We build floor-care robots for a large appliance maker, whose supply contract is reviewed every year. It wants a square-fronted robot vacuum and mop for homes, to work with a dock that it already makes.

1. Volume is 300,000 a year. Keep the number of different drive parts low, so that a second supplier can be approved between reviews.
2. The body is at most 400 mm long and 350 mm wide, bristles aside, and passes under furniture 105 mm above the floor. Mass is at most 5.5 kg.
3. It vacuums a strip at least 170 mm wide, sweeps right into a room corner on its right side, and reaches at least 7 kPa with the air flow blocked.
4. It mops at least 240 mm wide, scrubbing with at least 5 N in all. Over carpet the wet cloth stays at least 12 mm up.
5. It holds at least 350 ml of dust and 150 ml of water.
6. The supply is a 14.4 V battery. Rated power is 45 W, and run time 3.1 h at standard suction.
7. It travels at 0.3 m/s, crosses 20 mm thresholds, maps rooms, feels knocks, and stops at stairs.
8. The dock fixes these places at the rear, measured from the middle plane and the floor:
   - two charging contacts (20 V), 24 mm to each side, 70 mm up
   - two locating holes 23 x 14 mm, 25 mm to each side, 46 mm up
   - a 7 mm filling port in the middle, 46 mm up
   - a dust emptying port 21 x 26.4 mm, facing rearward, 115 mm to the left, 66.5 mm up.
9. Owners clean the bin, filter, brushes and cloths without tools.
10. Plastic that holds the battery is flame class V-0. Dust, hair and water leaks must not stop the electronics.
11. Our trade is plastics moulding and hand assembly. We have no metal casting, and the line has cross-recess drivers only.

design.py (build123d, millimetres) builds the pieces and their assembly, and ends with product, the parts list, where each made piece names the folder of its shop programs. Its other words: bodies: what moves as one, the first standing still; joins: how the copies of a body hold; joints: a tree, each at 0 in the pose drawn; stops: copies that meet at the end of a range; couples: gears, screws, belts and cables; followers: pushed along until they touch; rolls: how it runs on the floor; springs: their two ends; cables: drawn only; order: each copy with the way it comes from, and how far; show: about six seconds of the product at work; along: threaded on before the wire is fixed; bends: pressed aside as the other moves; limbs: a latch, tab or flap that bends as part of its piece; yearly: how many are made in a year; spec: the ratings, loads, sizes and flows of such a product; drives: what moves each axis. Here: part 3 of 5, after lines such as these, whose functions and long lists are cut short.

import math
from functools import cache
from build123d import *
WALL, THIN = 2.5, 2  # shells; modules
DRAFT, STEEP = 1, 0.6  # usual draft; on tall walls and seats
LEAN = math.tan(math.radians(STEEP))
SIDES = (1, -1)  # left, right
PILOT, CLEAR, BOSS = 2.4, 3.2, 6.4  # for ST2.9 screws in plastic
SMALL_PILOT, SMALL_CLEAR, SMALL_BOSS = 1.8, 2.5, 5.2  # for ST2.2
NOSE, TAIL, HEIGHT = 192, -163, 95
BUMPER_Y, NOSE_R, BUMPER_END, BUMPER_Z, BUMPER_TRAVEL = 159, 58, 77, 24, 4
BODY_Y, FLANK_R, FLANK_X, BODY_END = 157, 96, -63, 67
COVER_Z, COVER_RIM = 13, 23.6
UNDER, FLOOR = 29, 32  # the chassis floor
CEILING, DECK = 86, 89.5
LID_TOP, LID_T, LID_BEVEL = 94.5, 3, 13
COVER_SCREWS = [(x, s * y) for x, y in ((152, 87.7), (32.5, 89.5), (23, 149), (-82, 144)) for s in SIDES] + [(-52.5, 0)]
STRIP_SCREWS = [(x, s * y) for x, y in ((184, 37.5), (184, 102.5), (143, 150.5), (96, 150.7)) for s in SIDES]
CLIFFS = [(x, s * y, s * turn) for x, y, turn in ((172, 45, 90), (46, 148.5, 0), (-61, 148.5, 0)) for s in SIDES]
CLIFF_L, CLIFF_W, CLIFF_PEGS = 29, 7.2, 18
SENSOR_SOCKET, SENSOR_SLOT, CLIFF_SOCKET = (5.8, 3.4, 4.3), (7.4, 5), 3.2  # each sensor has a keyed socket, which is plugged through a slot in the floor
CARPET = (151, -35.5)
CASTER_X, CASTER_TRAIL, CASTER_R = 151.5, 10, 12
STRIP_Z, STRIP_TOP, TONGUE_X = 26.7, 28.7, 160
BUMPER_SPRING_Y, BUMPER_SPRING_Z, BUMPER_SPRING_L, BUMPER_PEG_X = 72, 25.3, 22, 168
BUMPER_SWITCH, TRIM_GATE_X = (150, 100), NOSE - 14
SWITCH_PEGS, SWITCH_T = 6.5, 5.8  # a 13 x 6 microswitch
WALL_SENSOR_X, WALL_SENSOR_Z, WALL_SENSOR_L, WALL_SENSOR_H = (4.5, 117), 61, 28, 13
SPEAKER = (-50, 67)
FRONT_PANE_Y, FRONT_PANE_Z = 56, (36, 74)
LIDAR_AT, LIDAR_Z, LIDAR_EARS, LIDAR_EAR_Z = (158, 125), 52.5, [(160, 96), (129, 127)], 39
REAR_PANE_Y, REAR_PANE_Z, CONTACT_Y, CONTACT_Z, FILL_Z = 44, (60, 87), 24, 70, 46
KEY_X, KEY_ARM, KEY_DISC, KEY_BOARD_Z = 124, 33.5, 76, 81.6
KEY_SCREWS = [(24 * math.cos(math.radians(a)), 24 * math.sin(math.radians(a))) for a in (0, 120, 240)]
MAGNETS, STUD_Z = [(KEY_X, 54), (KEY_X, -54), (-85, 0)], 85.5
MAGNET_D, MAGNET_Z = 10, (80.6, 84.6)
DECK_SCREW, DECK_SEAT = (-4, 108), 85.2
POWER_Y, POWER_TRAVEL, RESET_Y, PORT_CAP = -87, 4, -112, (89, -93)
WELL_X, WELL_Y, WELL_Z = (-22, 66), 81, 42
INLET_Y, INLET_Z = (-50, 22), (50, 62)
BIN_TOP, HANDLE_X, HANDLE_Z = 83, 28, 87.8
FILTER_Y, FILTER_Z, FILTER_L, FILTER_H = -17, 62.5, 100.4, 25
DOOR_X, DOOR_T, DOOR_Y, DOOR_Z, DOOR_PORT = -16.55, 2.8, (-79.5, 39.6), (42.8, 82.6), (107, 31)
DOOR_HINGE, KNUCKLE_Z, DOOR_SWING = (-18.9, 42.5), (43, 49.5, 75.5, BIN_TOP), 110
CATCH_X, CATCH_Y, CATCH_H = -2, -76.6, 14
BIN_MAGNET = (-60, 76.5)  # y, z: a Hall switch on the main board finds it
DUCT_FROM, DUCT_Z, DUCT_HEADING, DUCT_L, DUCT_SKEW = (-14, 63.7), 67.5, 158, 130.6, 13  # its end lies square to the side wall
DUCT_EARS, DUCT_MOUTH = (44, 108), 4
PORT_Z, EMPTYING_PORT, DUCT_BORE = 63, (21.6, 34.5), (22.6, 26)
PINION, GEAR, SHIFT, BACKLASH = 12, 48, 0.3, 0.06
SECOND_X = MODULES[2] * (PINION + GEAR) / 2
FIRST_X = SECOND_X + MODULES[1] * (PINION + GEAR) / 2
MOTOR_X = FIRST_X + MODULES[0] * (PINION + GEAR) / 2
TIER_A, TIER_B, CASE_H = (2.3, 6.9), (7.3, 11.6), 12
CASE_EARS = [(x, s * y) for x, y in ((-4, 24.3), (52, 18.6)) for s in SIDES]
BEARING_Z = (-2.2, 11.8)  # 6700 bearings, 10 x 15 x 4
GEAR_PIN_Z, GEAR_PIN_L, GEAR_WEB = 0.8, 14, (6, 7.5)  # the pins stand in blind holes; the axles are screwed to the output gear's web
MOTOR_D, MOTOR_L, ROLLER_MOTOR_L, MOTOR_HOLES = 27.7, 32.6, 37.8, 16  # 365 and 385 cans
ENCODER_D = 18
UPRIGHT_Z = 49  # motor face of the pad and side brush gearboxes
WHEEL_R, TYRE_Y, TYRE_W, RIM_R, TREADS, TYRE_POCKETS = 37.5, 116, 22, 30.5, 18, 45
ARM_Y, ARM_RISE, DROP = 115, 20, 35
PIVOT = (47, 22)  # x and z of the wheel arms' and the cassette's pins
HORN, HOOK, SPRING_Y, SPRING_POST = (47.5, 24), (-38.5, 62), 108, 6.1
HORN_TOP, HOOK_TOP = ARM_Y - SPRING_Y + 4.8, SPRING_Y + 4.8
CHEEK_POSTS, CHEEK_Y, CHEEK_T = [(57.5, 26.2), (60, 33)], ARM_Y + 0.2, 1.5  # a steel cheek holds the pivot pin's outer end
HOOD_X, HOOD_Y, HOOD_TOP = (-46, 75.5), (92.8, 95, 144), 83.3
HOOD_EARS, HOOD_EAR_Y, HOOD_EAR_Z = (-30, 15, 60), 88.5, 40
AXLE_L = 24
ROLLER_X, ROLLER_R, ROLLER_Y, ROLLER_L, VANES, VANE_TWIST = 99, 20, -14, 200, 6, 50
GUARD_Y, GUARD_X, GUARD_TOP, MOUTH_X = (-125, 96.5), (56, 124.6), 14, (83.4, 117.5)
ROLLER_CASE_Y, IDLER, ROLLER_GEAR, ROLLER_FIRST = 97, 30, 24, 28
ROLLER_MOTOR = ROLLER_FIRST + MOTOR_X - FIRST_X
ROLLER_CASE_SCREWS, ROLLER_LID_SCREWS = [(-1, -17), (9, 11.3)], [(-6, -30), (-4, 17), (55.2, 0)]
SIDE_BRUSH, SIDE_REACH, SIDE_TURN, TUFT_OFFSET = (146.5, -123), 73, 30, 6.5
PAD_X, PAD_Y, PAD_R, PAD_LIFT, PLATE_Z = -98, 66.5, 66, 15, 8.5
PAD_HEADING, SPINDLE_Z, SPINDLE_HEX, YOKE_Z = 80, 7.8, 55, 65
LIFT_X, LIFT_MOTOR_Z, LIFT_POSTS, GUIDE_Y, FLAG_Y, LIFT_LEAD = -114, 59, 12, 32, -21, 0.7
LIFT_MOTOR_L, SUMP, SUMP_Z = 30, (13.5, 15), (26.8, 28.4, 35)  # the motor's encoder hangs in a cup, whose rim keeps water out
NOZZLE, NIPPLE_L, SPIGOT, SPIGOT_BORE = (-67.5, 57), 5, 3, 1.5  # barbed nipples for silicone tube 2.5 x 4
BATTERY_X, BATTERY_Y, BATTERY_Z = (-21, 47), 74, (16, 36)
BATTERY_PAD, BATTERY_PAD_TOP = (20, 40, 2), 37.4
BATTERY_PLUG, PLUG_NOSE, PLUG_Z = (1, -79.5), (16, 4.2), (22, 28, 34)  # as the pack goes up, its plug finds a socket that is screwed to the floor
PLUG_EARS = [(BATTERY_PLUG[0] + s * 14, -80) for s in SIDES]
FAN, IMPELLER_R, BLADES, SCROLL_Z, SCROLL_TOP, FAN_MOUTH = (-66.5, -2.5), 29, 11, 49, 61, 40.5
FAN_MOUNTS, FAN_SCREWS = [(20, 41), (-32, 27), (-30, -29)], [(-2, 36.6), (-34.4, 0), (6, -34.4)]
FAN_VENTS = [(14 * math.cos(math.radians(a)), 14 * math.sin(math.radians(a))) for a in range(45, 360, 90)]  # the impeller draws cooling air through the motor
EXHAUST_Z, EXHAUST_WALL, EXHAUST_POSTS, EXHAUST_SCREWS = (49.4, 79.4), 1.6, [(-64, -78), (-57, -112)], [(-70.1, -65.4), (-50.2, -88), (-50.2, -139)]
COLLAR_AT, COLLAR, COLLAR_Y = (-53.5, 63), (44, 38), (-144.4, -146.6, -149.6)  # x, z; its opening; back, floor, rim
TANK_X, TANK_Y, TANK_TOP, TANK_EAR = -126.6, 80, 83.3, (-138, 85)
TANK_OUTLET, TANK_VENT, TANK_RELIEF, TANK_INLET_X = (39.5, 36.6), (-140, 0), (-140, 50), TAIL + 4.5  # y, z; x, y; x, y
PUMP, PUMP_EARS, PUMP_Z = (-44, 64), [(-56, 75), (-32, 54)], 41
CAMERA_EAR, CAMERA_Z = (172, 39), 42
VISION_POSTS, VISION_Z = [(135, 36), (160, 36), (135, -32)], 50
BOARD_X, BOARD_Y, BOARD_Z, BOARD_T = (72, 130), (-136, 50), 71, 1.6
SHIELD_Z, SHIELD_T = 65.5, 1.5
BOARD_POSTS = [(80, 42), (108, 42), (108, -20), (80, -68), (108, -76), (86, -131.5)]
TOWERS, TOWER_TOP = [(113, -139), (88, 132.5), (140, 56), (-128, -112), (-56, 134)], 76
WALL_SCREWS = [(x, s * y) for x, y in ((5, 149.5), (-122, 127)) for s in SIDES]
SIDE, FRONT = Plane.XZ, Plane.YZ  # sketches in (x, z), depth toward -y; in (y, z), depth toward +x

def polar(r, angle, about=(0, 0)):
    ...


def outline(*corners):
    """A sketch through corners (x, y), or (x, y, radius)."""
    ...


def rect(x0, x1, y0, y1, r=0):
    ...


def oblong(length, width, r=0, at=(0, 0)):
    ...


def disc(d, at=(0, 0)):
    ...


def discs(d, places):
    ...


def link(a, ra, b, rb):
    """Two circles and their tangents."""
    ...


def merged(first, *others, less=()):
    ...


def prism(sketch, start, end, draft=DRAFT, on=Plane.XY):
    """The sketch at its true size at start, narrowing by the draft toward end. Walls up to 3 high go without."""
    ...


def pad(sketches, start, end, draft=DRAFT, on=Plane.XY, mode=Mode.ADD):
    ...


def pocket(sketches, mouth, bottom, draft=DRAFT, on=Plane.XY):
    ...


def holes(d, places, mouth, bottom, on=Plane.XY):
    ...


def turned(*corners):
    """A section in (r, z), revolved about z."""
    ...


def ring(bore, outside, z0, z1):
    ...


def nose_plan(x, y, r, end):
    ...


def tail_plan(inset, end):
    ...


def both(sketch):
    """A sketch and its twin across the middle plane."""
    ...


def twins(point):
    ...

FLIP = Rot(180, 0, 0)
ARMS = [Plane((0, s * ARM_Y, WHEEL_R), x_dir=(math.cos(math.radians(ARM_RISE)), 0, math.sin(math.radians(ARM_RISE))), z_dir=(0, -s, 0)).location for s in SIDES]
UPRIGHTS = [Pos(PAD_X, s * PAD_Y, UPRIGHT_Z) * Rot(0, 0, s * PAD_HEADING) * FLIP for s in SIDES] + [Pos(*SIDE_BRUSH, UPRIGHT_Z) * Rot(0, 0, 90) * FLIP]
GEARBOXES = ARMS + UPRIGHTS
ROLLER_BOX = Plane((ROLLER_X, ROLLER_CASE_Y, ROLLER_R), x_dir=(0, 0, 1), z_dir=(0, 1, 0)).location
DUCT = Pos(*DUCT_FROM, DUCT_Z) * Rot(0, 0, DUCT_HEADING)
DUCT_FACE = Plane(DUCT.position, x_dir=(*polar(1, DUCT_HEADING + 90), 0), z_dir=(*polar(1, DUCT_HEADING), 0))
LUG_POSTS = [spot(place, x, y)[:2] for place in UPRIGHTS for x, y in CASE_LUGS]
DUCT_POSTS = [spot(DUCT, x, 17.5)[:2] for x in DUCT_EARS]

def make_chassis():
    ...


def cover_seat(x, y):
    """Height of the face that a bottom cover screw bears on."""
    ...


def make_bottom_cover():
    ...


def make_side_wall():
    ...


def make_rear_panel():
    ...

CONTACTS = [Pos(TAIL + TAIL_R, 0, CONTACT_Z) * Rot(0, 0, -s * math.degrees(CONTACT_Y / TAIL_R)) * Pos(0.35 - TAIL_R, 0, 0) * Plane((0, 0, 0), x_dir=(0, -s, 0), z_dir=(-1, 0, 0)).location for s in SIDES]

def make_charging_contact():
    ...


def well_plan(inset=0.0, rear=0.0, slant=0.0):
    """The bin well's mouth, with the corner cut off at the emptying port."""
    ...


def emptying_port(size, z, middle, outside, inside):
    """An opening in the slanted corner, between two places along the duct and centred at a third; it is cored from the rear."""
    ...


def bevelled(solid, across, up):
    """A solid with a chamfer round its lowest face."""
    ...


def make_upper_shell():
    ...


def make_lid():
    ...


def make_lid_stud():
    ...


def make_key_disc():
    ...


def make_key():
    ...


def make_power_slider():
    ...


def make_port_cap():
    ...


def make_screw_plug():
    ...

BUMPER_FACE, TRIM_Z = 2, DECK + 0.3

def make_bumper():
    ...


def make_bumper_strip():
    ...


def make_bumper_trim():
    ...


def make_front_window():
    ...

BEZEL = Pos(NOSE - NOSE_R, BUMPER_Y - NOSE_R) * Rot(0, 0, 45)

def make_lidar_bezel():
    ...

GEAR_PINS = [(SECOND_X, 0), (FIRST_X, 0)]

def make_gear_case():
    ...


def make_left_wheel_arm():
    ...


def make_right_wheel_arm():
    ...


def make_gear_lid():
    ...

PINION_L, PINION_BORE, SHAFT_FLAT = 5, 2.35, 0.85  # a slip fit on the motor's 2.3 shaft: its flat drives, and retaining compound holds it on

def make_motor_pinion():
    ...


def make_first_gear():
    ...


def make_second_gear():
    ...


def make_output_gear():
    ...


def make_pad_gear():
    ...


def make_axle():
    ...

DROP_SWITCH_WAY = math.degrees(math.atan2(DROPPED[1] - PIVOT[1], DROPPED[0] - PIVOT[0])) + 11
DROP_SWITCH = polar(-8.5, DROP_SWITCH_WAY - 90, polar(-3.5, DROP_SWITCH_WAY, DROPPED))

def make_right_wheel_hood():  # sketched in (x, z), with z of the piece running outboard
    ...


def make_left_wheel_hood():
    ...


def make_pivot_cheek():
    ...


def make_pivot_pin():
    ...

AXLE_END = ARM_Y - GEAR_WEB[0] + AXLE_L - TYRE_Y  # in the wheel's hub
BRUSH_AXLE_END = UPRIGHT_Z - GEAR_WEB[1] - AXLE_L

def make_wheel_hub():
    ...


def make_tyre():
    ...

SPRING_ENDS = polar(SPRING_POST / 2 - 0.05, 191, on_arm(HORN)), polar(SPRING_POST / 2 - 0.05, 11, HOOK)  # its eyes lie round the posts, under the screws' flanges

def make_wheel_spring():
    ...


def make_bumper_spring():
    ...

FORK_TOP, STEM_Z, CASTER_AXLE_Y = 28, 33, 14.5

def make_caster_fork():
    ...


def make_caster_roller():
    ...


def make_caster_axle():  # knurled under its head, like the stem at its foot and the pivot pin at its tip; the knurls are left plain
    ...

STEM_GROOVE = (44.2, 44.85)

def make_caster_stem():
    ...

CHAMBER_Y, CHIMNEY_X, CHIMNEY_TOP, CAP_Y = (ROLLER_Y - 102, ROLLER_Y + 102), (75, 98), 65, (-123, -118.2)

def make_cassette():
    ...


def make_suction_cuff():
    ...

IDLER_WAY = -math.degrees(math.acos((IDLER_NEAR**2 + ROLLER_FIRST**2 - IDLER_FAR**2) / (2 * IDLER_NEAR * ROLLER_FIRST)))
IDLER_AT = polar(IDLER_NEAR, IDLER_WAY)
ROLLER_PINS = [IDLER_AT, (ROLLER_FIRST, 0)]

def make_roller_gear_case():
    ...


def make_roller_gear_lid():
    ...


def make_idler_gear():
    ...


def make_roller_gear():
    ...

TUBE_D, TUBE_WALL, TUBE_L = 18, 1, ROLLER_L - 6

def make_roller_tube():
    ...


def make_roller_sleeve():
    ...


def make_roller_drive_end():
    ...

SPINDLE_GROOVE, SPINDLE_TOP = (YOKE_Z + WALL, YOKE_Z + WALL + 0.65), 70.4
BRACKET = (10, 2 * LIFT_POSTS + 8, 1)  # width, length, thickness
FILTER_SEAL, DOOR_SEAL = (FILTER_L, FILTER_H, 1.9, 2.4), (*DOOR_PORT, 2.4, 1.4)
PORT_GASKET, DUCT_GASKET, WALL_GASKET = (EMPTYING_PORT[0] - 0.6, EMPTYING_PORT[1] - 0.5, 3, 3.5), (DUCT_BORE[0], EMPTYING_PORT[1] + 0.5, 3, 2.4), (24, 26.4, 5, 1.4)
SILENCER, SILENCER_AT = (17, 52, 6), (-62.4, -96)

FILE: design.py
def make_battery_pad():
    with BuildPart() as foam:
        pad(oblong(*BATTERY_PAD[:2], 2), 0, BATTERY_PAD[2])
    return foam.part


def make_silencer():  # it lines the exhaust duct's lid, and the air passes under it
    with BuildPart() as foam:
        pad(oblong(*SILENCER[:2], 2), 0, SILENCER[2], 0)
    return foam.part


BIN_GAP, BIN_REAR, BIN_SLANT, BIN_WALL = 1, 4, 1.6, 2.7
# Rubber flaps, each bonded above its hinge line: width, height, thickness, height of that line
EMPTYING_FLAP, PORT_FLAP, INLET_FLAP = (19, 33, 0.8, 13), (21, 25.4, 1, 10.3), (77, 19, 0.5, 6)
BIN_PORT, DUCT_PORT = (16.2, 27), (18, 21)


def bin_plan(inset=0.0):
    """With a step at the right rear corner, in which the door's catch lies."""
    return merged(well_plan(BIN_GAP + inset, BIN_REAR, BIN_SLANT), less=[rect(-40, CATCH_X + 11 + inset, -100, CATCH_Y + inset, 1.5 + inset)])


def bin_ports():
    """Inlet and the magnet's seat in front; the door's opening, its seal's rebate and the emptying port behind."""
    front, at, width = WELL_X[1] - BIN_GAP, (FILTER_Y, FILTER_Z), 2 * DOOR_SEAL[2] + 0.6
    return [prism(rect(*INLET_Y, *INLET_Z, 4), front + 1, front - 3.6, 0, FRONT), prism(disc(8.15, BIN_MAGNET), front + 0.5, front - 2.15, 0, FRONT),
            prism(oblong(*DOOR_PORT, 2.5, at), DOOR_X, DOOR_X + 3, 0, FRONT), prism(oblong(DOOR_PORT[0] + width, DOOR_PORT[1] + width, 3, at), DOOR_X, DOOR_X + 0.95, 0, FRONT),
            emptying_port(BIN_PORT, PORT_Z - 1.6, -2.8, -2.4, -6)]


def door_pin_holes():
    return [prism(disc(2.15, DOOR_HINGE), end, end + way * 10, 0) for end, way in zip(KNUCKLE_Z[1:3], (1, -1))]


def make_dust_bin():
    (x, y), front = DOOR_HINGE, WELL_X[1] - BIN_GAP - BIN_WALL
    with BuildPart() as box:
        add(bevelled(prism(bin_plan(), BIN_TOP, WELL_Z, STEEP), 0.8, 0.8))
        guides = [*both(oblong(3.6, 3, 0.5, (WELL_X[1] - 2, 66))), *[rib for at in (14, 50) for rib in both(oblong(3, 3.4, 0.5, (at, WELL_Y - 2)))]]  # they set the gaskets' squeeze
        pad(guides, BIN_TOP, WELL_Z + 6, STEEP)
        # The door's seat, knuckles and barb
        pocket(rect(-30, DOOR_X, -90, 90), BIN_TOP, WELL_Z, 0)
        pad(link(DOOR_HINGE, 2.4, (x + 3.4, y), 2.6), KNUCKLE_Z[0], KNUCKLE_Z[3], 0)
        pocket(rect(y - 4, y + 4, *KNUCKLE_Z[1:3]), x - 3, DOOR_X, STEEP, FRONT)
        holes(1.986, [DOOR_HINGE], KNUCKLE_Z[0], KNUCKLE_Z[3])
        pad(outline((CATCH_X - 6, CATCH_Y + 1), (CATCH_X - 1.6, CATCH_Y - 1.1), (CATCH_X, CATCH_Y - 1.1), (CATCH_X, CATCH_Y + 1)), BIN_TOP, WELL_Z + 6, STEEP)
        pocket(bin_plan(BIN_WALL), BIN_TOP, WELL_Z + BIN_WALL, STEEP)
        pad(oblong(3, 11, 0.5, (front + 0.3, BIN_MAGNET[0])), WELL_Z + BIN_WALL, BIN_TOP - 1.8, STEEP)
        add(bin_ports(), mode=Mode.SUBTRACT)
    return box.part


FILTER_X, FILTER_DEPTH = DOOR_X - DOOR_T + 1.2, 10.5
FILTER_FLANGE, SCREEN_X = (110, 34), FILTER_X + FILTER_DEPTH + 1.35


def catch_window():
    """The steel that forms the catch's hook passes through the door."""
    return prism(rect(CATCH_Y - 1.4, CATCH_Y + 1.4, FILTER_Z - CATCH_H / 2 - 0.4, FILTER_Z + CATCH_H / 2 + 0.4), DOOR_X - DOOR_T, CATCH_X - 0.1, STEEP, FRONT)

def make_bin_door():
    back, at, (x, y) = DOOR_X - DOOR_T, (FILTER_Y, FILTER_Z), DOOR_HINGE
    seat_gap, sleeve = DOOR_X - x, (FILTER_L + 2.6, FILTER_H + 2.6)
    heel = polar(seat_gap, DOOR_SWING)  # it meets the bin when the door is open
    knuckle = outline((seat_gap, -4), (seat_gap - 0.1, 2.21, 2.2), heel, polar(1.6, DOOR_SWING + 90, heel), (-2.2, -1.5), (back - x, -4))
    arm = outline((DOOR_X, DOOR_Y[0]), (CATCH_X + 7, DOOR_Y[0] + 0.25), (CATCH_X + 7, CATCH_Y - 1.4), (CATCH_X + 3, CATCH_Y - 1.3), (CATCH_X + 0.8, CATCH_Y - 0.1), (DOOR_X, CATCH_Y - 0.1))
    with BuildPart() as door:
        pad(rect(*DOOR_Y, *DOOR_Z, 1), DOOR_X, back, 0, FRONT)
        pocket(outline((back, DOOR_Z[0]), (FILTER_X, DOOR_Z[0]), (back, DOOR_Z[0] + 2)), -50, 90, 0, SIDE)  # a ramp for the well's gasket
        pad(Pos(x, y) * knuckle, KNUCKLE_Z[1] + 0.15, KNUCKLE_Z[2] - 0.15, 0)
        add(door_pin_holes(), mode=Mode.SUBTRACT)
        # The catch: an arm that snaps over the bin's barb, and is pulled outward to open
        add(prism(arm, 50, 75, 0) & prism(rect(-90, -70, FILTER_Z - CATCH_H / 2, FILTER_Z + CATCH_H / 2), DOOR_X, CATCH_X + 8, STEEP, FRONT))
        add(catch_window(), mode=Mode.SUBTRACT)
        # The filter's sleeve, with a ledge for the screen
        pad(oblong(sleeve[0] + 2.4, sleeve[1] + 2.4, 3.6, at), DOOR_X, SCREEN_X, STEEP, FRONT)
        pocket(oblong(FILTER_FLANGE[0] + 0.4, FILTER_FLANGE[1] + 0.4, 1.2, at), back, FILTER_X, on=FRONT)
        pocket(oblong(*sleeve, 2.4, at), FILTER_X, SCREEN_X - 1.2, STEEP, FRONT)
        pocket(oblong(sleeve[0] + 1.2, sleeve[1] + 1.2, 3, at), FILTER_X, FILTER_X + 3.1, 30, FRONT)
        pocket(oblong(sleeve[0] - 4, sleeve[1] - 4, 1, at), SCREEN_X - 1.2, SCREEN_X, on=FRONT)
    return door.part


HANDLE_Y, DISH_X = (73.8, 79.4), (38, 60.3)  # a dish in the cover lets the fingers under the handle


def handle_holes(d, inner):
    return [prism(disc(d, (HANDLE_X, HANDLE_Z)), -s * inner, -s * 140, 0, SIDE) for s in SIDES]


def make_bin_cover():
    with BuildPart() as cover:
        pad(bin_plan(), BIN_TOP, BIN_TOP + THIN)
        pad(merged(bin_plan(BIN_WALL + 0.15), less=[bin_plan(BIN_WALL + 1.4)]), BIN_TOP, BIN_TOP - 1.5)
        pad(both(rect(HANDLE_X - 3.5, HANDLE_X + 3.5, HANDLE_Y[0] - 4, HANDLE_Y[0] - 0.2, 0.5)), BIN_TOP + THIN, HANDLE_Z + 2.6)
        add(handle_holes(1.986, HANDLE_Y[0] - 4), mode=Mode.SUBTRACT)
        pad(rect(DISH_X[0] - 1.8, DISH_X[1] + 1.8, -23.8, 23.8, 6), BIN_TOP, BIN_TOP - 7, 3)
        pocket(rect(*DISH_X, -22, 22, 4.2), BIN_TOP + THIN, BIN_TOP - 5, 3)
    return cover.part


def make_bin_handle():
    (y0, y1), reach = HANDLE_Y, WELL_X[1] - BIN_GAP - 0.5
    knuckle = Pos(HANDLE_X, HANDLE_Z) * outline((-2.8, -2.7, 2.6), (2.7, -2.7, 2.6), (2.7, 2.7, 2.6), (-2.8, 2.7))  # its square corner stops the raised handle
    with BuildPart() as handle:
        pad(merged(nose_plan(reach, y1, 2, HANDLE_X), less=[nose_plan(reach - 8, y0, 1, 0)]), BIN_TOP + THIN, HANDLE_Z)
        for s in SIDES:
            pad(knuckle, -s * y0, -s * y1, 0, SIDE)
        add(handle_holes(2.2, y0 - 1), mode=Mode.SUBTRACT)
    return handle.part


def make_filter_frame():  # z runs into the bin
    with BuildPart() as frame:
        pad(oblong(*FILTER_FLANGE, 1), -1.2, 0)
        pad(oblong(1.4, 11, 0.5, (1.2 - FILTER_FLANGE[0] / 2, 0)), -1.2, -3)  # pull tab
        pad(oblong(FILTER_L, FILTER_H, 2), 0, FILTER_DEPTH, STEEP)
        pocket(oblong(FILTER_L - 2.4, FILTER_H - 2.4, 0.8), FILTER_DEPTH, 0, STEEP)
        pocket([oblong(24.4, 21, 0.5, (10 + k * 25.8, 0)) for k in (-1, 0, 1)], -1.2, 0)
    return frame.part


def make_filter_element():
    with BuildPart() as paper:
        folds = [(-11 + 1.1 * k, 7.5 * (k % 2)) for k in range(21)]
        pad(outline(*folds, *[(y, z + 2) for y, z in folds[::-1]]), -48.6, 48.6, 0, FRONT)
    return paper.part


def make_filter_screen():
    with BuildPart() as mesh:
        pad(oblong(FILTER_L + 3, FILTER_H + 3, 3), 0, 0.4)
    return mesh.part


def flap(width, height, thickness, _):
    with BuildPart() as sheet:
        pad(oblong(width, height, 1.5), 0, thickness)
    return sheet.part


def make_emptying_flap():
    return flap(*EMPTYING_FLAP)


def make_port_flap():
    return flap(*PORT_FLAP)


def make_inlet_flap():  # it falls shut when the fan stops, and keeps the dirt in
    return flap(*INLET_FLAP)


def make_emptying_door():
    half, top = EMPTYING_FLAP[0] / 2 - 0.7, EMPTYING_FLAP[3] - 0.5
    with BuildPart() as plate:
        pad(merged(rect(-half, half, 0.7 - EMPTYING_FLAP[1] / 2, top - 3, 1), rect(2 - half, half - 2, 0, top, 1)), 0, 1.2)
    return plate.part


DUCT_END = Pos(DUCT_L, 0) * Rot(0, 0, -DUCT_SKEW)


def duct_body(wall, start, back):
    """The duct's bore, or with a wall its outside, up to back behind its end. Its mouth is flared down to the bin's floor."""
    sill, sections = PORT_Z - DUCT_Z - DUCT_GASKET[1] / 2, []
    for x, low in ((start, sill), (8 + wall / 3, sill), (19 + wall / 3, -DUCT_BORE[1] / 2), (DUCT_L + 6, -DUCT_BORE[1] / 2)):
        grow = wall - (x - DUCT_MOUTH) * 0.01
        w, top, low, r = DUCT_BORE[0] / 2 + grow, DUCT_BORE[1] / 2 + grow, low - grow, 3 + 0.9 * wall
        side = [(w - 0.35, low, r), (w, 0), (w - 0.35, top, r)] if wall else [(w, low, r), (w, top, r)]
        sections.append((FRONT.offset(x) * outline(*side, *[(-c[0], *c[1:]) for c in side[::-1]])).outer_wire())
    return Solid.make_loft(sections, ruled=True).cut(past_duct(back))


def past_duct(back=0.0):
    return DUCT_END * prism(oblong(80, 80), -back, 40, 0, FRONT)


def duct_room():
    return duct_body(0, DUCT_MOUTH - 1, THIN)


def duct_port():
    return prism(oblong(*DUCT_PORT, 2, (0, -1)), DUCT_L + 4, DUCT_L - 6, STEEP, FRONT).cut(duct_room())


def make_emptying_duct():
    width, height = [size / 2 + WALL_GASKET[2] for size in WALL_GASKET[:2]]
    with BuildPart() as duct:
        add(duct_body(THIN, DUCT_MOUTH, 1))
        for s in SIDES:
            pad(DUCT_END * rect(-2.2, 1, -width, width), 0, s * height, STEEP)
        pad([link((x, 17.5), 3.6, (x, 10), 5.5) for x in DUCT_EARS], 0, -WALL)
        holes(CLEAR, [(x, 17.5) for x in DUCT_EARS], 0, -WALL)
        add([past_duct(), duct_room(), duct_port()], mode=Mode.SUBTRACT)
    return duct.part


def tank_plan(inset=0.0):
    return merged(tail_plan(7 + inset, 0), less=[rect(TANK_X - inset, 10, -200, 200), *both(rect(-200, 0, TANK_Y - inset, 200))])


def tank_holes():
    return [prism(disc(7.6, (0, FILL_Z)), TAIL, TAIL + 10.5, 0, FRONT), prism(disc(SPIGOT - 0.05, TANK_OUTLET), TANK_X + 7, TANK_X - 3.6, 0, FRONT)]


def make_water_tank():
    with BuildPart() as tank:
        pad(tank_plan(), TANK_TOP, FLOOR + 0.2, STEEP)
        pad([link(ear, 3.8, (ear[0], ear[1] * 0.9), 5.5) for ear in twins(TANK_EAR)], TANK_TOP, TANK_TOP - WALL)
        pad(disc(11.4, (0, FILL_Z)), TAIL + 8.5, TANK_INLET_X, on=FRONT)
        pad(disc(6.4, TANK_OUTLET), TANK_X - 1.5, TANK_X + 1, on=FRONT)
        pocket(tank_plan(THIN), TANK_TOP, FLOOR + 0.2 + THIN, STEEP)
        holes(CLEAR, twins(TANK_EAR), TANK_TOP, TANK_TOP - WALL)
        pocket([disc(2.8, TANK_RELIEF), *[disc(1.4, polar(3.2, a, TANK_RELIEF)) for a in (0, 120, 240)]], FLOOR + 0.2, FLOOR + 0.2 + THIN)
        add(tank_holes(), mode=Mode.SUBTRACT)
    return tank.part


def make_tank_lid():
    with BuildPart() as lid:
        pad(tank_plan(), TANK_TOP, TANK_TOP + 1.8)
        pad(merged(tank_plan(THIN + 0.15), less=[tank_plan(THIN + 1.4)]), TANK_TOP, TANK_TOP - 1.5)
        holes(2, [TANK_VENT], TANK_TOP, TANK_TOP + 1.8)  # over the vent patch, which the water presses onto its seat
    return lid.part


# ---------------------------------------------------------------- boards
BOARD_NOTCH = (88, -74, -96)  # for the battery's plug, which lies flat: x, from y to y
BOARD_OUTLINE = [(BOARD_X[0], BOARD_NOTCH[1], 1), *[(BOARD_NOTCH[0], y, 1) for y in BOARD_NOTCH[1:]], (76, BOARD_NOTCH[2], 1), (76, BOARD_Y[0], 2), (105, BOARD_Y[0], 2), (105, BOARD_Y[0] + 5, 1),
                 (BOARD_X[1], BOARD_Y[0] + 5, 2), (BOARD_X[1], BOARD_Y[1], 2), (BOARD_X[0], BOARD_Y[1], 2)]
KEY_BOARD_D = 64
SWITCH_PINS = [(KEY_X, POWER_Y - POWER_TRAVEL / 2 + k * 4.7) for k in (-1, 0, 1)]


def make_main_board():
    with BuildPart() as board:
        pad(outline(*BOARD_OUTLINE), 0, BOARD_T)
        pocket([*discs(CLEAR, BOARD_POSTS), *discs(1.3, SWITCH_PINS)], 0, BOARD_T)
    return board.part


SHIELD_OUTLINE = BOARD_OUTLINE + [(x, y, 2) for x, y in ((BOARD_X[0], INLET_Y[1] + 5), (CHIMNEY_X[1], INLET_Y[1] + 5), (CHIMNEY_X[1], INLET_Y[0] - 5), (BOARD_X[0], INLET_Y[0] - 5))]  # the cassette's chimney rises into the notch
SHIELD_VENTS = [(x, y) for x in (106, 118) for y in (-118, -100, -52, 4, 22)]


def make_board_shield():
    with BuildPart() as shield:
        pad(outline(*SHIELD_OUTLINE), 0, SHIELD_T)
        pocket([*discs(CLEAR, BOARD_POSTS), *discs(5, SHIELD_VENTS)], 0, SHIELD_T)
    return shield.part


SINK_L, SINK_W, SINK_BASE, SINK_H, SINK_FINS, SINK_FIN = 29, 56, 4, 23, 10, 2
SINK_PITCH = (SINK_W - SINK_FIN) / (SINK_FINS - 1)
SINK = [(SINK_W, 0), (SINK_W, SINK_H), *[(k * SINK_PITCH + y, z) for k in range(SINK_FINS - 1, 0, -1) for y, z in ((0, SINK_H), (0, SINK_BASE), (SINK_FIN - SINK_PITCH, SINK_BASE), (SINK_FIN - SINK_PITCH, SINK_H))], (0, SINK_H), (0, 0)]


def make_heat_sink():
    with BuildPart() as sink:
        pad(outline(*SINK), 0, SINK_L, 0, FRONT)
    return sink.part


def make_key_board():
    with BuildPart() as board:
        pad(disc(KEY_BOARD_D), 0, BOARD_T)
        holes(SMALL_CLEAR, KEY_SCREWS, 0, BOARD_T)
    return board.part


# ---------------------------------------------------------------- bought parts
def pan_screw(d, length, head, height, point=0.0):
    """A pan head screw with a cross recess; the shank points to -z."""
    tip = [(0.1 * d, -length), (d / 2, point - length)] if point else [(d / 2 - 0.25, -length), (d / 2, 0.25 - length)]
    with BuildPart() as screw:
        add(turned((0, -length), *tip, (d / 2, 0), (head / 2, 0), (head / 2, height * 0.55), (head / 3, height), (0, height)))
        pocket(merged(oblong(head / 2, d / 4), oblong(d / 4, head / 2)), height, height * 0.45)
    return screw.part


def make_screw():
    return pan_screw(2.9, 9.5, 5.5, 2.4, 2.3)


def make_flange_screw():
    return pan_screw(2.9, 9.5, 7, 2.4, 2.3)


def make_shoulder_screw():  # its shoulder seats on the post, and leaves the grommet soft
    with BuildPart() as screw:
        add(pan_screw(2.9, 13, 8, 2.4, 2.3))
        pad(disc(4), 0, -6, 0)
    return screw.part


def make_long_screw():
    return pan_screw(2.9, 13, 5.5, 2.4, 2.3)


def make_small_screw():
    return pan_screw(2.2, 6.5, 4.2, 1.8, 1.8)


def make_motor_screw():
    return pan_screw(2.5, 5, 5, 2.1)


def make_fan_motor_screw():
    return pan_screw(2, 4, 4, 1.6)


def make_lift_motor_screw():
    return pan_screw(1.6, 3, 3.2, 1.3)


def make_axle_screw():  # patched with thread lock; the hexagon carries the torque
    return pan_screw(3, 8, 5.6, 2.4)


def dowel(d, length):
    with BuildPart() as pin:
        add(turned((0, 0), (d * 0.4, 0), (d / 2, d / 8), (d / 2, length - d / 8), (d * 0.4, length), (0, length)))
    return pin.part


def make_gear_pin():
    return dowel(2, GEAR_PIN_L)


def make_handle_pin():
    return dowel(2, 10)


def make_door_pin():
    return dowel(2, 16)


def make_cassette_pin():  # the wheel arm's pivot pin, in line with it, keeps it from walking out
    return dowel(3, 14)


def make_roller_pin():
    return dowel(3, 20)


def make_guide_pin():
    return dowel(4, 50)


def sleeve(bore, outside, length):
    with BuildPart() as part:
        add(ring(bore, outside, 0, length))
    return part.part


def make_bearing_inner():
    return sleeve(10, 11.6, 4)


def make_bearing_outer():
    return sleeve(11.7, 15, 4)


def make_roller_bearing_inner():
    return sleeve(3, 4.3, 3)


def make_roller_bearing_outer():
    return sleeve(4.4, 7, 3)


def make_caster_bush():
    return sleeve(4, 8, 8)


def make_board_spacer():
    return sleeve(CLEAR, 6, BOARD_Z - SHIELD_Z - SHIELD_T)


def make_washer():
    return sleeve(4.3, 9, 0.8)


def make_touch_spring():
    length = LID_TOP - 1.5 - KEY_BOARD_Z - BOARD_T
    with BuildPart() as spring:
        add(turned((1.6, 0), (2, 0), (4, length), (3.6, length)))
    return spring.part


def make_vent_patch():
    with BuildPart() as patch:
        pad(disc(6), 0, 0.3)
    return patch.part


def make_lip_seal():
    with BuildPart() as seal:
        add(turned((8, 0), (8, 3), (7, 3), (7, 1), (6, 1), (5.6, 2.4), (4.7, 2.4), (4.7, 1.8), (5.5, 0)))
    return seal.part


def make_e_clip():
    with BuildPart() as clip:
        pad(merged(disc(7), less=[disc(3.2), outline((0, -1.3), (5, -1.8), (5, 1.8), (0, 1.3))]), 0, 0.6)
    return clip.part


def magnet(d, height):
    with BuildPart() as part:
        pad(disc(d), 0, height)
    return part.part


def make_lid_magnet():
    return magnet(MAGNET_D, MAGNET_Z[1] - MAGNET_Z[0])


def make_bin_magnet():
    return magnet(8, 2)


def make_hub_magnet():
    return magnet(6, 2)


def make_grommet():
    with BuildPart() as grommet:
        add(turned((2, -2), (4.5, -2), (4.5, 0), (3, 0), (3, 2), (4.5, 2), (4.5, 4), (2, 4)))
    return grommet.part


def motor_can(d, length, boss, shaft, thread, pitch, rear=3.0, encoder=False):
    """A motor's fixed part: its face on z = 0, the can toward -z."""
    with BuildPart() as can:
        add(turned((0, -length), (d / 2 - 0.5, -length), (d / 2 - 0.5, 4 - length), (d / 2, 4 - length), (d / 2, 0, 0.9), (boss / 2, 0), (boss / 2, 1.9), (0, 1.9)))
        holes(shaft + 0.05, [(0, 0)], 2, -4)
        holes(thread, twins((0, pitch / 2)), 0, -4)
        if encoder:
            pad(disc(ENCODER_D), -length, -length - 4.2, 0)
        elif rear:
            pad([disc(9), *[oblong(2.8, 0.5, 0, at) for at in twins((0, 9))]], -length, -length - rear, 0)
    return can.part


def make_wheel_motor():
    return motor_can(MOTOR_D, MOTOR_L, 10, 2.3, 2.5, MOTOR_HOLES, encoder=True)


def make_brush_motor():
    return motor_can(MOTOR_D, MOTOR_L, 10, 2.3, 2.5, MOTOR_HOLES)


def make_roller_motor():
    return motor_can(MOTOR_D, ROLLER_MOTOR_L, 10, 2.3, 2.5, MOTOR_HOLES)


def make_motor_shaft():
    with BuildPart() as shaft:
        add(turned((0, -3.9), (1.15, -3.9), (1.15, 7.6), (0.95, 7.8), (0, 7.8)))
        pocket(rect(SHAFT_FLAT, 2, -2, 2), 8, TIER_A[0], 0)
    return shaft.part


def make_fan_motor():
    with BuildPart() as motor:
        add(motor_can(40, 13, 8, 3, 2, 16, 0))
        holes(3, FAN_VENTS, 0, -13)
    return motor.part


def make_fan_shaft():
    with BuildPart() as shaft:
        add(turned((0, -3.9), (1.5, -3.9), (1.5, 10.7), (1.2, 11), (0, 11)))
    return shaft.part


def make_lift_motor():
    with BuildPart() as motor:
        pad(oblong(10, 12, 0.5), 0, -9, 0)
        pad(merged(disc(12), less=[rect(5, 7, -7, 7), rect(-7, -5, -7, 7)]), -9, -24, 0)
        pad(disc(5), -24, -25.5)
        pad(oblong(11, 12, 1), -25.5, -26.7)  # the encoder's board and magnet
        pad(disc(9), -26.7, -LIFT_MOTOR_L, 0)
        holes(3.05, [(0, 0)], 0, -4)
        holes(1.6, twins((0, 4.6)), 0, -2.8)
    return motor.part


def make_lift_screw():
    with BuildPart() as screw:
        add(turned((0, -3.9), (1.5, -3.9), (1.5, 1.5), (1.95, 1.5), (1.95, 26.3), (0, 26.3)))
    return screw.part


def make_lift_nut():
    with BuildPart() as nut:
        add(turned((2, -1), (4.2, -1), (4.2, 0), (3, 0), (3, 4.5), (2, 4.5)))
    return nut.part


def make_flag_sensor():
    with BuildPart() as sensor:
        pad(oblong(12.4, 5.6), 0, 10.5, 0)
        pocket(oblong(3.2, 6), 10.5, 3.5, 0)
        holes(2, [(s * 4, 0) for s in SIDES], 0, 3)
    return sensor.part


SWITCH_HINGE = (-5.4, 5.3)


def make_microswitch():
    with BuildPart() as switch:
        pad(rect(-6.4, 6.4, -1.5, 5, 0.4), 0, SWITCH_T, 0)
        pad([rect(x - 0.25, x + 0.25, -5, -1.5) for x in (-5.08, 0, 5.08)], 2.3, 3.5)
        holes(2, [(s * SWITCH_PEGS / 2, 0) for s in SIDES], 0, SWITCH_T)
        holes(1.2, [SWITCH_HINGE], 1.2, 4.6)
    return switch.part


def make_switch_lever():
    with BuildPart() as lever:
        pad(merged(disc(1.2), rect(0, 10.8, -0.15, 0.15)), 1.3, 4.5, 0)
    return lever.part


def make_power_switch():
    with BuildPart() as switch:
        pad(oblong(6.9, 12.7), 0, 8, 0)
        pad(discs(1, [(0, y - SWITCH_PINS[1][1]) for _, y in SWITCH_PINS]), 0, -3)
        pocket(oblong(3.2, 4 + POWER_TRAVEL), 8, 6)
    return switch.part


def make_power_switch_lever():
    with BuildPart() as lever:
        pad(oblong(3, 4), 6.05, 11.8, 0)
    return lever.part


def make_reset_switch():
    with BuildPart() as switch:
        pad(oblong(6, 6, 0.3), 0, 3.6, 0)
        add(turned((0, 3.6), (1.75, 3.6), (1.6, 15), (0, 15)))
    return switch.part


def sensor_socket(at, foot, way):
    length, width, height = SENSOR_SOCKET
    pad(oblong(length, width, 0, at), foot, foot + way * height, 0)
    pocket(oblong(length - 1.2, width - 1.2, 0, at), foot + way * height, foot + way * (height - 2.5))


def make_cliff_sensor():  # z runs down from the chassis
    with BuildPart() as sensor:
        pad(oblong(CLIFF_L, CLIFF_W, 1.3), 0, 7.5, 0)
        pad(oblong(CLIFF_L + 4, 4), 0, UNDER - COVER_RIM - 0.1, 0)
        holes(2, [(s * CLIFF_PEGS / 2, 0) for s in SIDES], 0, 3.5)
        pocket([oblong(8, 4, 0.5, (s * 6, 0)) for s in SIDES], 7.5, 7.2)
        sensor_socket((CLIFF_SOCKET, 0), 0, -1)
    return sensor.part


def make_carpet_sensor():  # the bottom cover keeps its collar against the chassis
    with BuildPart() as sensor:
        add(turned((0, 13.3), (5.8, 13.3), (6.3, 13.8), (6.3, 16), (7.5, 16), (7.5, 21), (6.3, 21), (6.3, 24), (0, 24)))
        sensor_socket((0, 0), 24, 1)
    return sensor.part


def make_wall_sensor():  # z runs inward from its window
    with BuildPart() as sensor:
        pad(oblong(WALL_SENSOR_L - 0.1, WALL_SENSOR_H - 0.1, 3), 0, 6, 0)
        pad(oblong(SENSOR_SOCKET[2], SENSOR_SOCKET[0], 0, (8, 0)), 6, 8.8)  # side-entry socket
    return sensor.part


def make_speaker():  # z runs outward from its back
    with BuildPart() as speaker:
        add(turned((0, 0), (14, 0), (14, 5), (12.5, 5), (12, 4.3), (10.5, 4.3), (5.5, 2.8), (4, 4), (0, 4.4)))
    return speaker.part


def make_camera():
    x, middle = CAMERA_EAR[0], sum(FRONT_PANE_Z) / 2
    with BuildPart() as camera:
        pad(rect(x - 4, x + 9, -34, 34, 1), CAMERA_Z, 68, 0)
        pad(rect(x - 3.6, x + 3.6, -43, 43, 3), CAMERA_Z, CAMERA_Z + THIN)
        holes(CLEAR, twins(CAMERA_EAR), CAMERA_Z, CAMERA_Z + THIN)
        pad([*discs(9, [(s * 9, middle) for s in SIDES]), *discs(5, [(s * 28, middle) for s in SIDES])], x + 9, x + 11, on=FRONT)
    return camera.part


LIDAR_REAR = polar(31, 225, LIDAR_AT)


def make_lidar():
    with BuildPart() as lidar:
        body = link(LIDAR_AT, 14, LIDAR_REAR, 16)
        pad(body, LIDAR_EAR_Z - 3.5, LIDAR_Z - 6.5, 0)
        pad(body, LIDAR_Z + 6.5, 79, 0)
        pad(disc(26, LIDAR_REAR), LIDAR_Z - 6.5, LIDAR_Z + 6.5, 0)
        pad(link(LIDAR_EARS[0], 3.8, LIDAR_EARS[1], 3.8), LIDAR_EAR_Z, LIDAR_EAR_Z + THIN)
        holes(CLEAR, LIDAR_EARS, LIDAR_EAR_Z, LIDAR_EAR_Z + THIN)
        holes(3.05, [LIDAR_AT], LIDAR_Z - 6.5, LIDAR_Z - 12)
    return lidar.part


def make_lidar_window():
    return sleeve(25, 27, 13)


def make_lidar_mirror():
    with BuildPart() as mirror_head:
        add(turned((0, -11.9), (1.5, -11.9), (1.5, -6), (9, -6), (9, -4.5), (0, -4.5)))
        pad(oblong(2, 16), -4.5, 5.5, 0)
    return mirror_head.part


def make_vision_module():
    with BuildPart() as module:
        pad(rect(131, 164, -37, 41, 2), VISION_Z, VISION_Z + BOARD_T)
        holes(CLEAR, VISION_POSTS, VISION_Z, VISION_Z + BOARD_T)
        pad(rect(133, 162, -26, 30), VISION_Z + BOARD_T, VISION_Z + 6, 0)
    return module.part


def make_dock_receiver():
    with BuildPart() as receiver:
        pad(oblong(14, 9, 1), 0, 4.5, 0)
    return receiver.part


def make_battery():
    x, y = BATTERY_PLUG
    with BuildPart() as pack:
        pad(rect(-BATTERY_Y, BATTERY_Y, *BATTERY_Z, 7), *BATTERY_X, 0, FRONT)
        pad(rect(x - 9, x + 9, y - 3, 4 - BATTERY_Y), *PLUG_Z[:2], 0)
        pad(oblong(*PLUG_NOSE, 0.5, BATTERY_PLUG), *PLUG_Z[1:], 0)
    return pack.part


def make_battery_socket():
    nose = [size + 0.3 for size in PLUG_NOSE]
    with BuildPart() as socket:
        pad(oblong(20, 8, 0.8, BATTERY_PLUG), PLUG_Z[1] + 0.3, 38.5, 0)
        pad(link(PLUG_EARS[0], 2.9, PLUG_EARS[1], 2.9), FLOOR, FLOOR + THIN)
        holes(CLEAR, PLUG_EARS, FLOOR, FLOOR + THIN)
        pocket(oblong(*nose, 0, BATTERY_PLUG), PLUG_Z[1], PLUG_Z[2] + 0.5, 0)
        pocket(oblong(nose[0] + 2.4, nose[1] + 2.4, 0, BATTERY_PLUG), PLUG_Z[1], PLUG_Z[1] + 4, 20)  # lead-in
    return socket.part


def make_water_pump():
    (x, y), z = PUMP, PUMP_Z + 2
    with BuildPart() as pump:
        pad(disc(17, (x, z)), -y - 15, -y + 2, 0, SIDE)
        pad(oblong(17, 17, 3, (x, z)), -y + 2, -y + 15, 0, SIDE)
        pad([link(ear, 3.4, (x, ear[1]), 3.4) for ear in PUMP_EARS], PUMP_Z, PUMP_Z + THIN)
        holes(CLEAR, PUMP_EARS, PUMP_Z, PUMP_Z + THIN)
        barb = turned((0, 0), (1.4, 0), (1.4, 2.3), (1.8, 2.3), (1.2, 4.5), (0, 4.5))
        add([Pos(x - 7.5, *at) * Rot(0, -90, 0) * barb for at in ((y - 12, z + 4.5), (y - 7, z + 4.5), (y - 12, z - 4.5))])  # two outlets and the inlet
    return pump.part


def make_hose_nipple():
    r, bore = SPIGOT / 2, SPIGOT_BORE / 2
    with BuildPart() as nipple:
        add(turned((bore, -3), (r - 0.2, -3), (r, -2.6), (r, 0), (2.3, 0), (2.3, 0.8), (r - 0.1, 0.8), (r - 0.1, 2.8), (r + 0.3, 2.8), (r - 0.3, NIPPLE_L), (bore, NIPPLE_L)))
    return nipple.part


def make_relief_valve():
    with BuildPart() as valve:
        add(turned((0, -1.4), (2, -1.3), (4.5, -0.4), (4.5, 0), (1.5, 0), (1.5, THIN), (1.8, THIN + 0.3), (1, 4.5), (0, 4.5)))
    return valve.part


def make_level_sensor():  # it reaches down to the tank's floor
    with BuildPart() as sensor:
        pad(oblong(10, 46, 1), 0, 2.5)
    return sensor.part


def make_filling_valve():  # the side wall stands behind its flange, and keeps it in
    with BuildPart() as valve:
        add(turned((2, -1), (5.2, -1), (5.2, 0), (4, 0), (4, 5.5), (0.6, 11), (0, 11), (0, 9.5), (2, 5)))
    return valve.part


# ---------------------------------------------------------------- places of the copies
UP, DOWN, AHEAD, BACK = [0, 0, 1], [0, 0, -1], [1, 0, 0], [-1, 0, 0]
LEFT, RIGHT = [0, 1, 0], [0, -1, 0]
BOXES = GEARBOXES + [ROLLER_BOX]
BOX_NAMES = ["left wheel", "right wheel", "left pad", "right pad", "side brush", "roller"]
MOTOR_AT = [MOTOR_X] * 5 + [ROLLER_MOTOR]
FIRST_AT = [FIRST_X] * 5 + [ROLLER_FIRST]
MOTORS = [box * Pos(x, 0, 0) for box, x in zip(BOXES, MOTOR_AT)]
ROTORS = [motor * Rot(0, 0, 180 / PINION) for motor in MOTORS]
HOOD = Rot(90, 0, 0)
WHEELS = [Pos(0, s * TYRE_Y, WHEEL_R) * Rot(-s * 90, 0, 0) * Rot(0, 0, -s * ARM_RISE) for s in SIDES]
PADS = [Pos(PAD_X, s * PAD_Y) * Rot(0, 0, s * PAD_HEADING) for s in SIDES]
ROLLER = Plane((ROLLER_X, ROLLER_Y, ROLLER_R), x_dir=(0, 0, 1), z_dir=(0, 1, 0)).location
BRUSH = Pos(*SIDE_BRUSH) * Rot(0, 0, SIDE_TURN)
DROP_SWITCHES = [Pos(DROP_SWITCH[0], y, DROP_SWITCH[1]) * Rot(0, -DROP_SWITCH_WAY, 0) * Rot(-90, 0, 0) for y in (HOOD_Y[1], -HOOD_Y[1] - SWITCH_T)]
BUMPER_SWITCHES = [Pos(BUMPER_SWITCH[0], s * BUMPER_SWITCH[1], UNDER - SWITCH_T) * Rot(0, 0, -90) for s in SIDES]
SWITCHES, LEVER_FREE = DROP_SWITCHES + BUMPER_SWITCHES, 12.5
FILTER = Pos(FILTER_X, FILTER_Y, FILTER_Z) * FRONT.location
BIN_CORNER = DUCT_FACE.location * Pos(0, PORT_Z - DUCT_Z, -BIN_GAP - BIN_SLANT - LEAN * (BIN_TOP - PORT_Z)) * Rot(STEEP, 0, 0)
DUCT_FLANGE, COLLAR_RIM = DUCT * DUCT_END * FRONT.location, Pos(COLLAR_AT[0], COLLAR_Y[2], COLLAR_AT[1]) * SIDE.location
INLET = (sum(INLET_Y) / 2, sum(INLET_Z) / 2)
BIN_INLET = Pos(WELL_X[1] - BIN_GAP - BIN_WALL - LEAN * (BIN_TOP - INLET[1] - 1.5), INLET[0], INLET[1] + 1.5) * Rot(0, STEEP, 0) * FRONT.location * Rot(0, 180, 0)
LIDAR = Pos(*LIDAR_AT, LIDAR_Z)
BOARD_TOP = BOARD_Z + BOARD_T
GUARD_SLOPE = math.degrees(math.atan2(8.3 - 3.5, 116 - 84))
SPRING_WAY = math.degrees(math.atan2(SPRING_ENDS[0][0] - SPRING_ENDS[1][0], SPRING_ENDS[0][1] - SPRING_ENDS[1][1]))


def meshing(angle, count, way, other):
    """The turn of a gear of other teeth that lies in the direction way from one of count teeth with a tooth at angle."""
    return way + 180 + 180 / other + (way - angle) * count / other


IDLER_TURN = meshing(180 / PINION, PINION, math.degrees(math.atan2(IDLER_AT[1], IDLER_AT[0] - ROLLER_FIRST)), IDLER)
ROLLER_TURN = meshing(IDLER_TURN, IDLER, IDLER_WAY + 180, ROLLER_GEAR)
ROLLER = ROLLER * Rot(0, 0, ROLLER_TURN)


def above(places, z):
    return [Pos(*at, z) for at in places]


def below(places, z):
    return [Pos(*at, z) * FLIP for at in places]


AXLE_SCREWS = [wheel * Pos(0, 0, AXLE_END + THIN) for wheel in WHEELS] + [arm * Pos(0, 0, GEAR_WEB[1]) for arm in ARMS] + [Pos(*SIDE_BRUSH, UPRIGHT_Z - GEAR_WEB[0])]

SCREWS = {
    "cover": [Pos(*at, cover_seat(*at)) * FLIP for at in COVER_SCREWS],
    "wall": below(WALL_SCREWS, UNDER),
    "tower": below(TOWERS, TOWER_TOP - WALL),
    "hood": above([(x, s * HOOD_EAR_Y) for s in SIDES for x in HOOD_EARS], HOOD_EAR_Z + WALL),
    "lug": above(LUG_POSTS, UPRIGHT_Z),
    "pump": above(PUMP_EARS, PUMP_Z + THIN),
    "lidar": above(LIDAR_EARS, LIDAR_EAR_Z + THIN),
    "camera": above(twins(CAMERA_EAR), CAMERA_Z + THIN),
    "vision": above(VISION_POSTS, VISION_Z + BOARD_T),
    "lift": above(twins((LIFT_X, LIFT_POSTS)), LIFT_MOTOR_Z + BRACKET[2]),
    "tank": above(twins(TANK_EAR), TANK_TOP),
    "duct": above(DUCT_POSTS, DUCT_Z),
    "deck": above(twins(DECK_SCREW), DECK_SEAT),
    "cheek": [Pos(x, s * (CHEEK_Y + CHEEK_T), z) * Rot(-s * 90, 0, 0) for s in SIDES for x, z in CHEEK_POSTS],
    "socket": above(PLUG_EARS, FLOOR + THIN),
    "exhaust": above(EXHAUST_POSTS, EXHAUST_Z[0] + EXHAUST_WALL),
}
FLANGE_SCREWS = {
    "hook": [Pos(HOOK[0], s * HOOK_TOP, HOOK[1]) * Rot(-s * 90, 0, 0) for s in SIDES],
    "horn": [arm * Pos(HORN[0], s * HORN[1], HORN_TOP) for arm, s in zip(ARMS, SIDES)],
}
LONG_SCREWS = {"board": above(BOARD_POSTS, BOARD_TOP)}
SMALL_SCREWS = {
    **{name: [box * Pos(*at, CASE_H + THIN) for at in (ROLLER_LID_SCREWS if name == "roller" else CASE_EARS)] for name, box in zip(BOX_NAMES, BOXES)},
    "roller case": [ROLLER_BOX * Pos(*at, THIN) for at in ROLLER_CASE_SCREWS],
    "strip": below(STRIP_SCREWS, STRIP_Z),
    "fan": [Pos(*FAN) * place for place in above(FAN_SCREWS, SCROLL_TOP + THIN)],
    "key": [Pos(KEY_X, 0) * place for place in below(KEY_SCREWS, KEY_BOARD_Z)],
    "exhaust lid": above(EXHAUST_SCREWS, EXHAUST_Z[1] + EXHAUST_WALL),
}


def copies(place_list, piece):
    return [place * piece for place in place_list]


def all_of(groups):
    return [place for group in groups.values() for place in group]


if __name__ == "__main__":
    shaft = make_motor_shaft()
    assembly = Compound(children=[
        make_chassis(),  # Chassis-1
        make_bottom_cover(),  # Bottom cover-1
        make_side_wall(),  # Side wall-1
        make_rear_panel(),  # Rear panel-1
        *copies(CONTACTS, make_charging_contact()),  # Charging contact
        Pos(TAIL + 1.44, 0, 77) * FRONT.location * make_dock_receiver(),  # Dock receiver-1
        make_upper_shell(),  # Upper shell-1
        make_lid(),  # Lid-1
        *copies(above(MAGNETS, STUD_Z), make_lid_stud()),  # Lid stud
        *copies(above(MAGNETS, MAGNET_Z[0]), make_lid_magnet()),  # Lid magnet
        Pos(KEY_X, 0) * make_key_disc(),  # Key disc-1
        Pos(KEY_X, 0, LID_TOP - 1.5) * make_key(),  # Key-1
        Pos(KEY_X, 0, KEY_BOARD_Z) * make_key_board(),  # Key board-1
        Pos(KEY_X, 0, KEY_BOARD_Z + BOARD_T) * make_touch_spring(),  # Touch spring-1
        Pos(KEY_X, POWER_Y, DECK - 1.15) * make_power_slider(),  # Power slider-1
        Pos(*PORT_CAP, DECK) * make_port_cap(),  # Port cap-1
        *copies(above(twins(DECK_SCREW), DECK), make_screw_plug()),  # Screw plug
        make_bumper(),  # Bumper-1
        make_bumper_strip(),  # Bumper strip-1
        make_bumper_trim(),  # Bumper trim-1
        Pos(NOSE - BUMPER_FACE - 1.1, 0, sum(FRONT_PANE_Z) / 2) * FRONT.location * make_front_window(),  # Front window-1
        BEZEL * make_lidar_bezel(),  # Lidar bezel-1
        *copies([Pos(TONGUE_X - BUMPER_SPRING_L, s * BUMPER_SPRING_Y, BUMPER_SPRING_Z) * Rot(0, 90, 0) for s in SIDES], make_bumper_spring()),  # Bumper spring
        *copies(SWITCHES, make_microswitch()),  # Microswitch
        *copies([place * Pos(*SWITCH_HINGE) * Rot(0, 0, LEVER_FREE) for place in SWITCHES], make_switch_lever()),  # Switch lever
        *copies([Pos(x, y, UNDER) * Rot(0, 0, a) * FLIP for x, y, a in CLIFFS], make_cliff_sensor()),  # Cliff sensor
        Pos(*CARPET) * make_carpet_sensor(),  # Carpet sensor-1
        *copies([Pos(x, -y, WALL_SENSOR_Z) * Rot(-90, 0, 0) for x, y in zip(WALL_SENSOR_X, (BODY_Y - 0.8, BUMPER_Y - BUMPER_FACE - 0.4))], make_wall_sensor()),  # Wall sensor
        Pos(SPEAKER[0], COLLAR_Y[1], SPEAKER[1]) * SIDE.location * make_speaker(),  # Speaker-1
        make_camera(),  # Camera module-1
        make_lidar(),  # Lidar-1
        LIDAR * Pos(0, 0, -6.5) * make_lidar_window(),  # Lidar window-1
        LIDAR * make_lidar_mirror(),  # Lidar mirror-1
        make_vision_module(),  # Vision module-1
        Pos(133, -26, VISION_Z + 6) * make_heat_sink(),  # Heat sink-1
        Pos(0, 0, SHIELD_Z) * make_board_shield(),  # Board shield-1
        *copies(above(BOARD_POSTS, SHIELD_Z + SHIELD_T), make_board_spacer()),  # Board spacer
        Pos(0, 0, BOARD_Z) * make_main_board(),  # Main board-1
        Pos(*SWITCH_PINS[1], BOARD_TOP) * make_power_switch(),  # Power switch-1
        Pos(KEY_X, POWER_Y, BOARD_TOP) * make_power_switch_lever(),  # Power switch lever-1
        Pos(KEY_X, RESET_Y, BOARD_TOP) * make_reset_switch(),  # Reset switch-1
        make_battery(),  # Battery-1
        make_battery_socket(),  # Battery socket-1
        Pos(sum(BATTERY_X) / 2, 0, BATTERY_PAD_TOP) * FLIP * make_battery_pad(),  # Battery pad-1
        HOOD * make_left_wheel_hood(),  # Left wheel hood-1
        HOOD * make_right_wheel_hood(),  # Right wheel hood-1
        ARMS[0] * make_left_wheel_arm(),  # Left wheel arm-1
        ARMS[1] * make_right_wheel_arm(),  # Right wheel arm-1
        *copies([Pos(0, y) * HOOD for y in (CHEEK_Y + CHEEK_T, -CHEEK_Y)], make_pivot_cheek()),  # Pivot cheek
        *copies([Pos(PIVOT[0], s * (CHEEK_Y + CHEEK_T), PIVOT[1]) * Rot(-s * 90, 0, 0) for s in SIDES], make_pivot_pin()),  # Pivot pin
        *copies([Pos(SPRING_ENDS[1][0], s * SPRING_Y, SPRING_ENDS[1][1]) * Rot(0, SPRING_WAY, 0) for s in SIDES], make_wheel_spring()),  # Wheel spring
        *copies(WHEELS, make_wheel_hub()),  # Wheel hub
        *copies(WHEELS, make_tyre()),  # Tyre
        *copies([wheel * Pos(0, 0, AXLE_END - AXLE_L) for wheel in WHEELS] + [BRUSH * Pos(0, 0, BRUSH_AXLE_END)], make_axle()),  # Axle
        *copies(AXLE_SCREWS, make_axle_screw()),  # Axle screw
        *copies(UPRIGHTS, make_gear_case()),  # Gear case
        *copies(GEARBOXES, make_gear_lid()),  # Gear lid
        *copies(MOTORS[:2], make_wheel_motor()),  # Wheel motor
        *copies(ROTORS[:2], shaft),  # Wheel motor shaft
        *copies(MOTORS[2:5], make_brush_motor()),  # Pad and brush motor
        *copies(ROTORS[2:5], shaft),  # Pad and brush motor shaft
        MOTORS[5] * make_roller_motor(),  # Roller motor-1
        ROTORS[5] * shaft,  # Roller motor shaft-1
        *copies([motor * Pos(0, s * MOTOR_HOLES / 2, THIN) for motor in MOTORS for s in SIDES], make_motor_screw()),  # Motor screw
        *copies([rotor * Pos(0, 0, TIER_A[0]) for rotor in ROTORS], make_motor_pinion()),  # Motor pinion
        *copies([box * Pos(x, 0, 0) for box, x in zip(BOXES, FIRST_AT)], make_first_gear()),  # First gear
        *copies([box * Pos(SECOND_X, 0, 0) for box in GEARBOXES], make_second_gear()),  # Second gear
        *copies(ARMS + [BRUSH * Pos(0, 0, UPRIGHT_Z) * FLIP], make_output_gear()),  # Output gear
        *copies(UPRIGHTS[:2], make_pad_gear()),  # Pad gear
        *copies([box * Pos(*at, GEAR_PIN_Z) for box in GEARBOXES for at in GEAR_PINS] + [ROLLER_BOX * Pos(*at, GEAR_PIN_Z) for at in ROLLER_PINS], make_gear_pin()),  # Gear pin
        *copies([box * Pos(0, 0, z) for box in BOXES for z in BEARING_Z], make_bearing_outer()),  # Bearing outer ring
        *copies([box * Pos(0, 0, z) for box in BOXES for z in BEARING_Z], make_bearing_inner()),  # Bearing inner ring
        Pos(CASTER_X, 0) * make_caster_fork(),  # Caster fork-1
        Pos(CASTER_X, 0) * make_caster_stem(),  # Caster stem-1
        Pos(CASTER_X, 0, STEM_Z + 1) * make_caster_bush(),  # Caster bush-1
        Pos(CASTER_X - CASTER_TRAIL, CASTER_AXLE_Y, CASTER_R) * Rot(-90, 0, 0) * make_caster_axle(),  # Caster axle-1
        Pos(CASTER_X - CASTER_TRAIL, 0, CASTER_R) * Rot(90, 0, 0) * make_caster_roller(),  # Caster roller-1
        *copies([place * Pos(0, 0, SPINDLE_GROOVE[0] + 0.02) for place in PADS] + [Pos(CASTER_X, 0, STEM_GROOVE[0] + 0.02)], make_e_clip()),  # E-clip
        make_cassette(),  # Cassette-1
        *copies([Pos(PIVOT[0], s * 77.4, PIVOT[1]) * Rot(-s * 90, 0, 0) for s in SIDES], make_cassette_pin()),  # Cassette pin
        Pos(CHIMNEY_X[0] + LEAN * (INLET[1] - GUARD_TOP), *INLET) * Rot(0, STEEP, 0) * FRONT.location * Rot(0, 180, 0) * make_suction_cuff(),  # Suction cuff-1
        ROLLER_BOX * make_roller_gear_case(),  # Roller gear case-1
        ROLLER_BOX * make_roller_gear_lid(),  # Roller gear lid-1
        ROLLER_BOX * Pos(*IDLER_AT) * Rot(0, 0, IDLER_TURN) * make_idler_gear(),  # Idler gear-1
        ROLLER_BOX * Rot(0, 0, ROLLER_TURN) * make_roller_gear(),  # Roller gear-1
        ROLLER * make_roller_tube(),  # Roller tube-1
        ROLLER * make_roller_sleeve(),  # Roller sleeve-1
        ROLLER * Pos(0, 0, TUBE_L / 2) * make_roller_drive_end(),  # Roller drive end-1
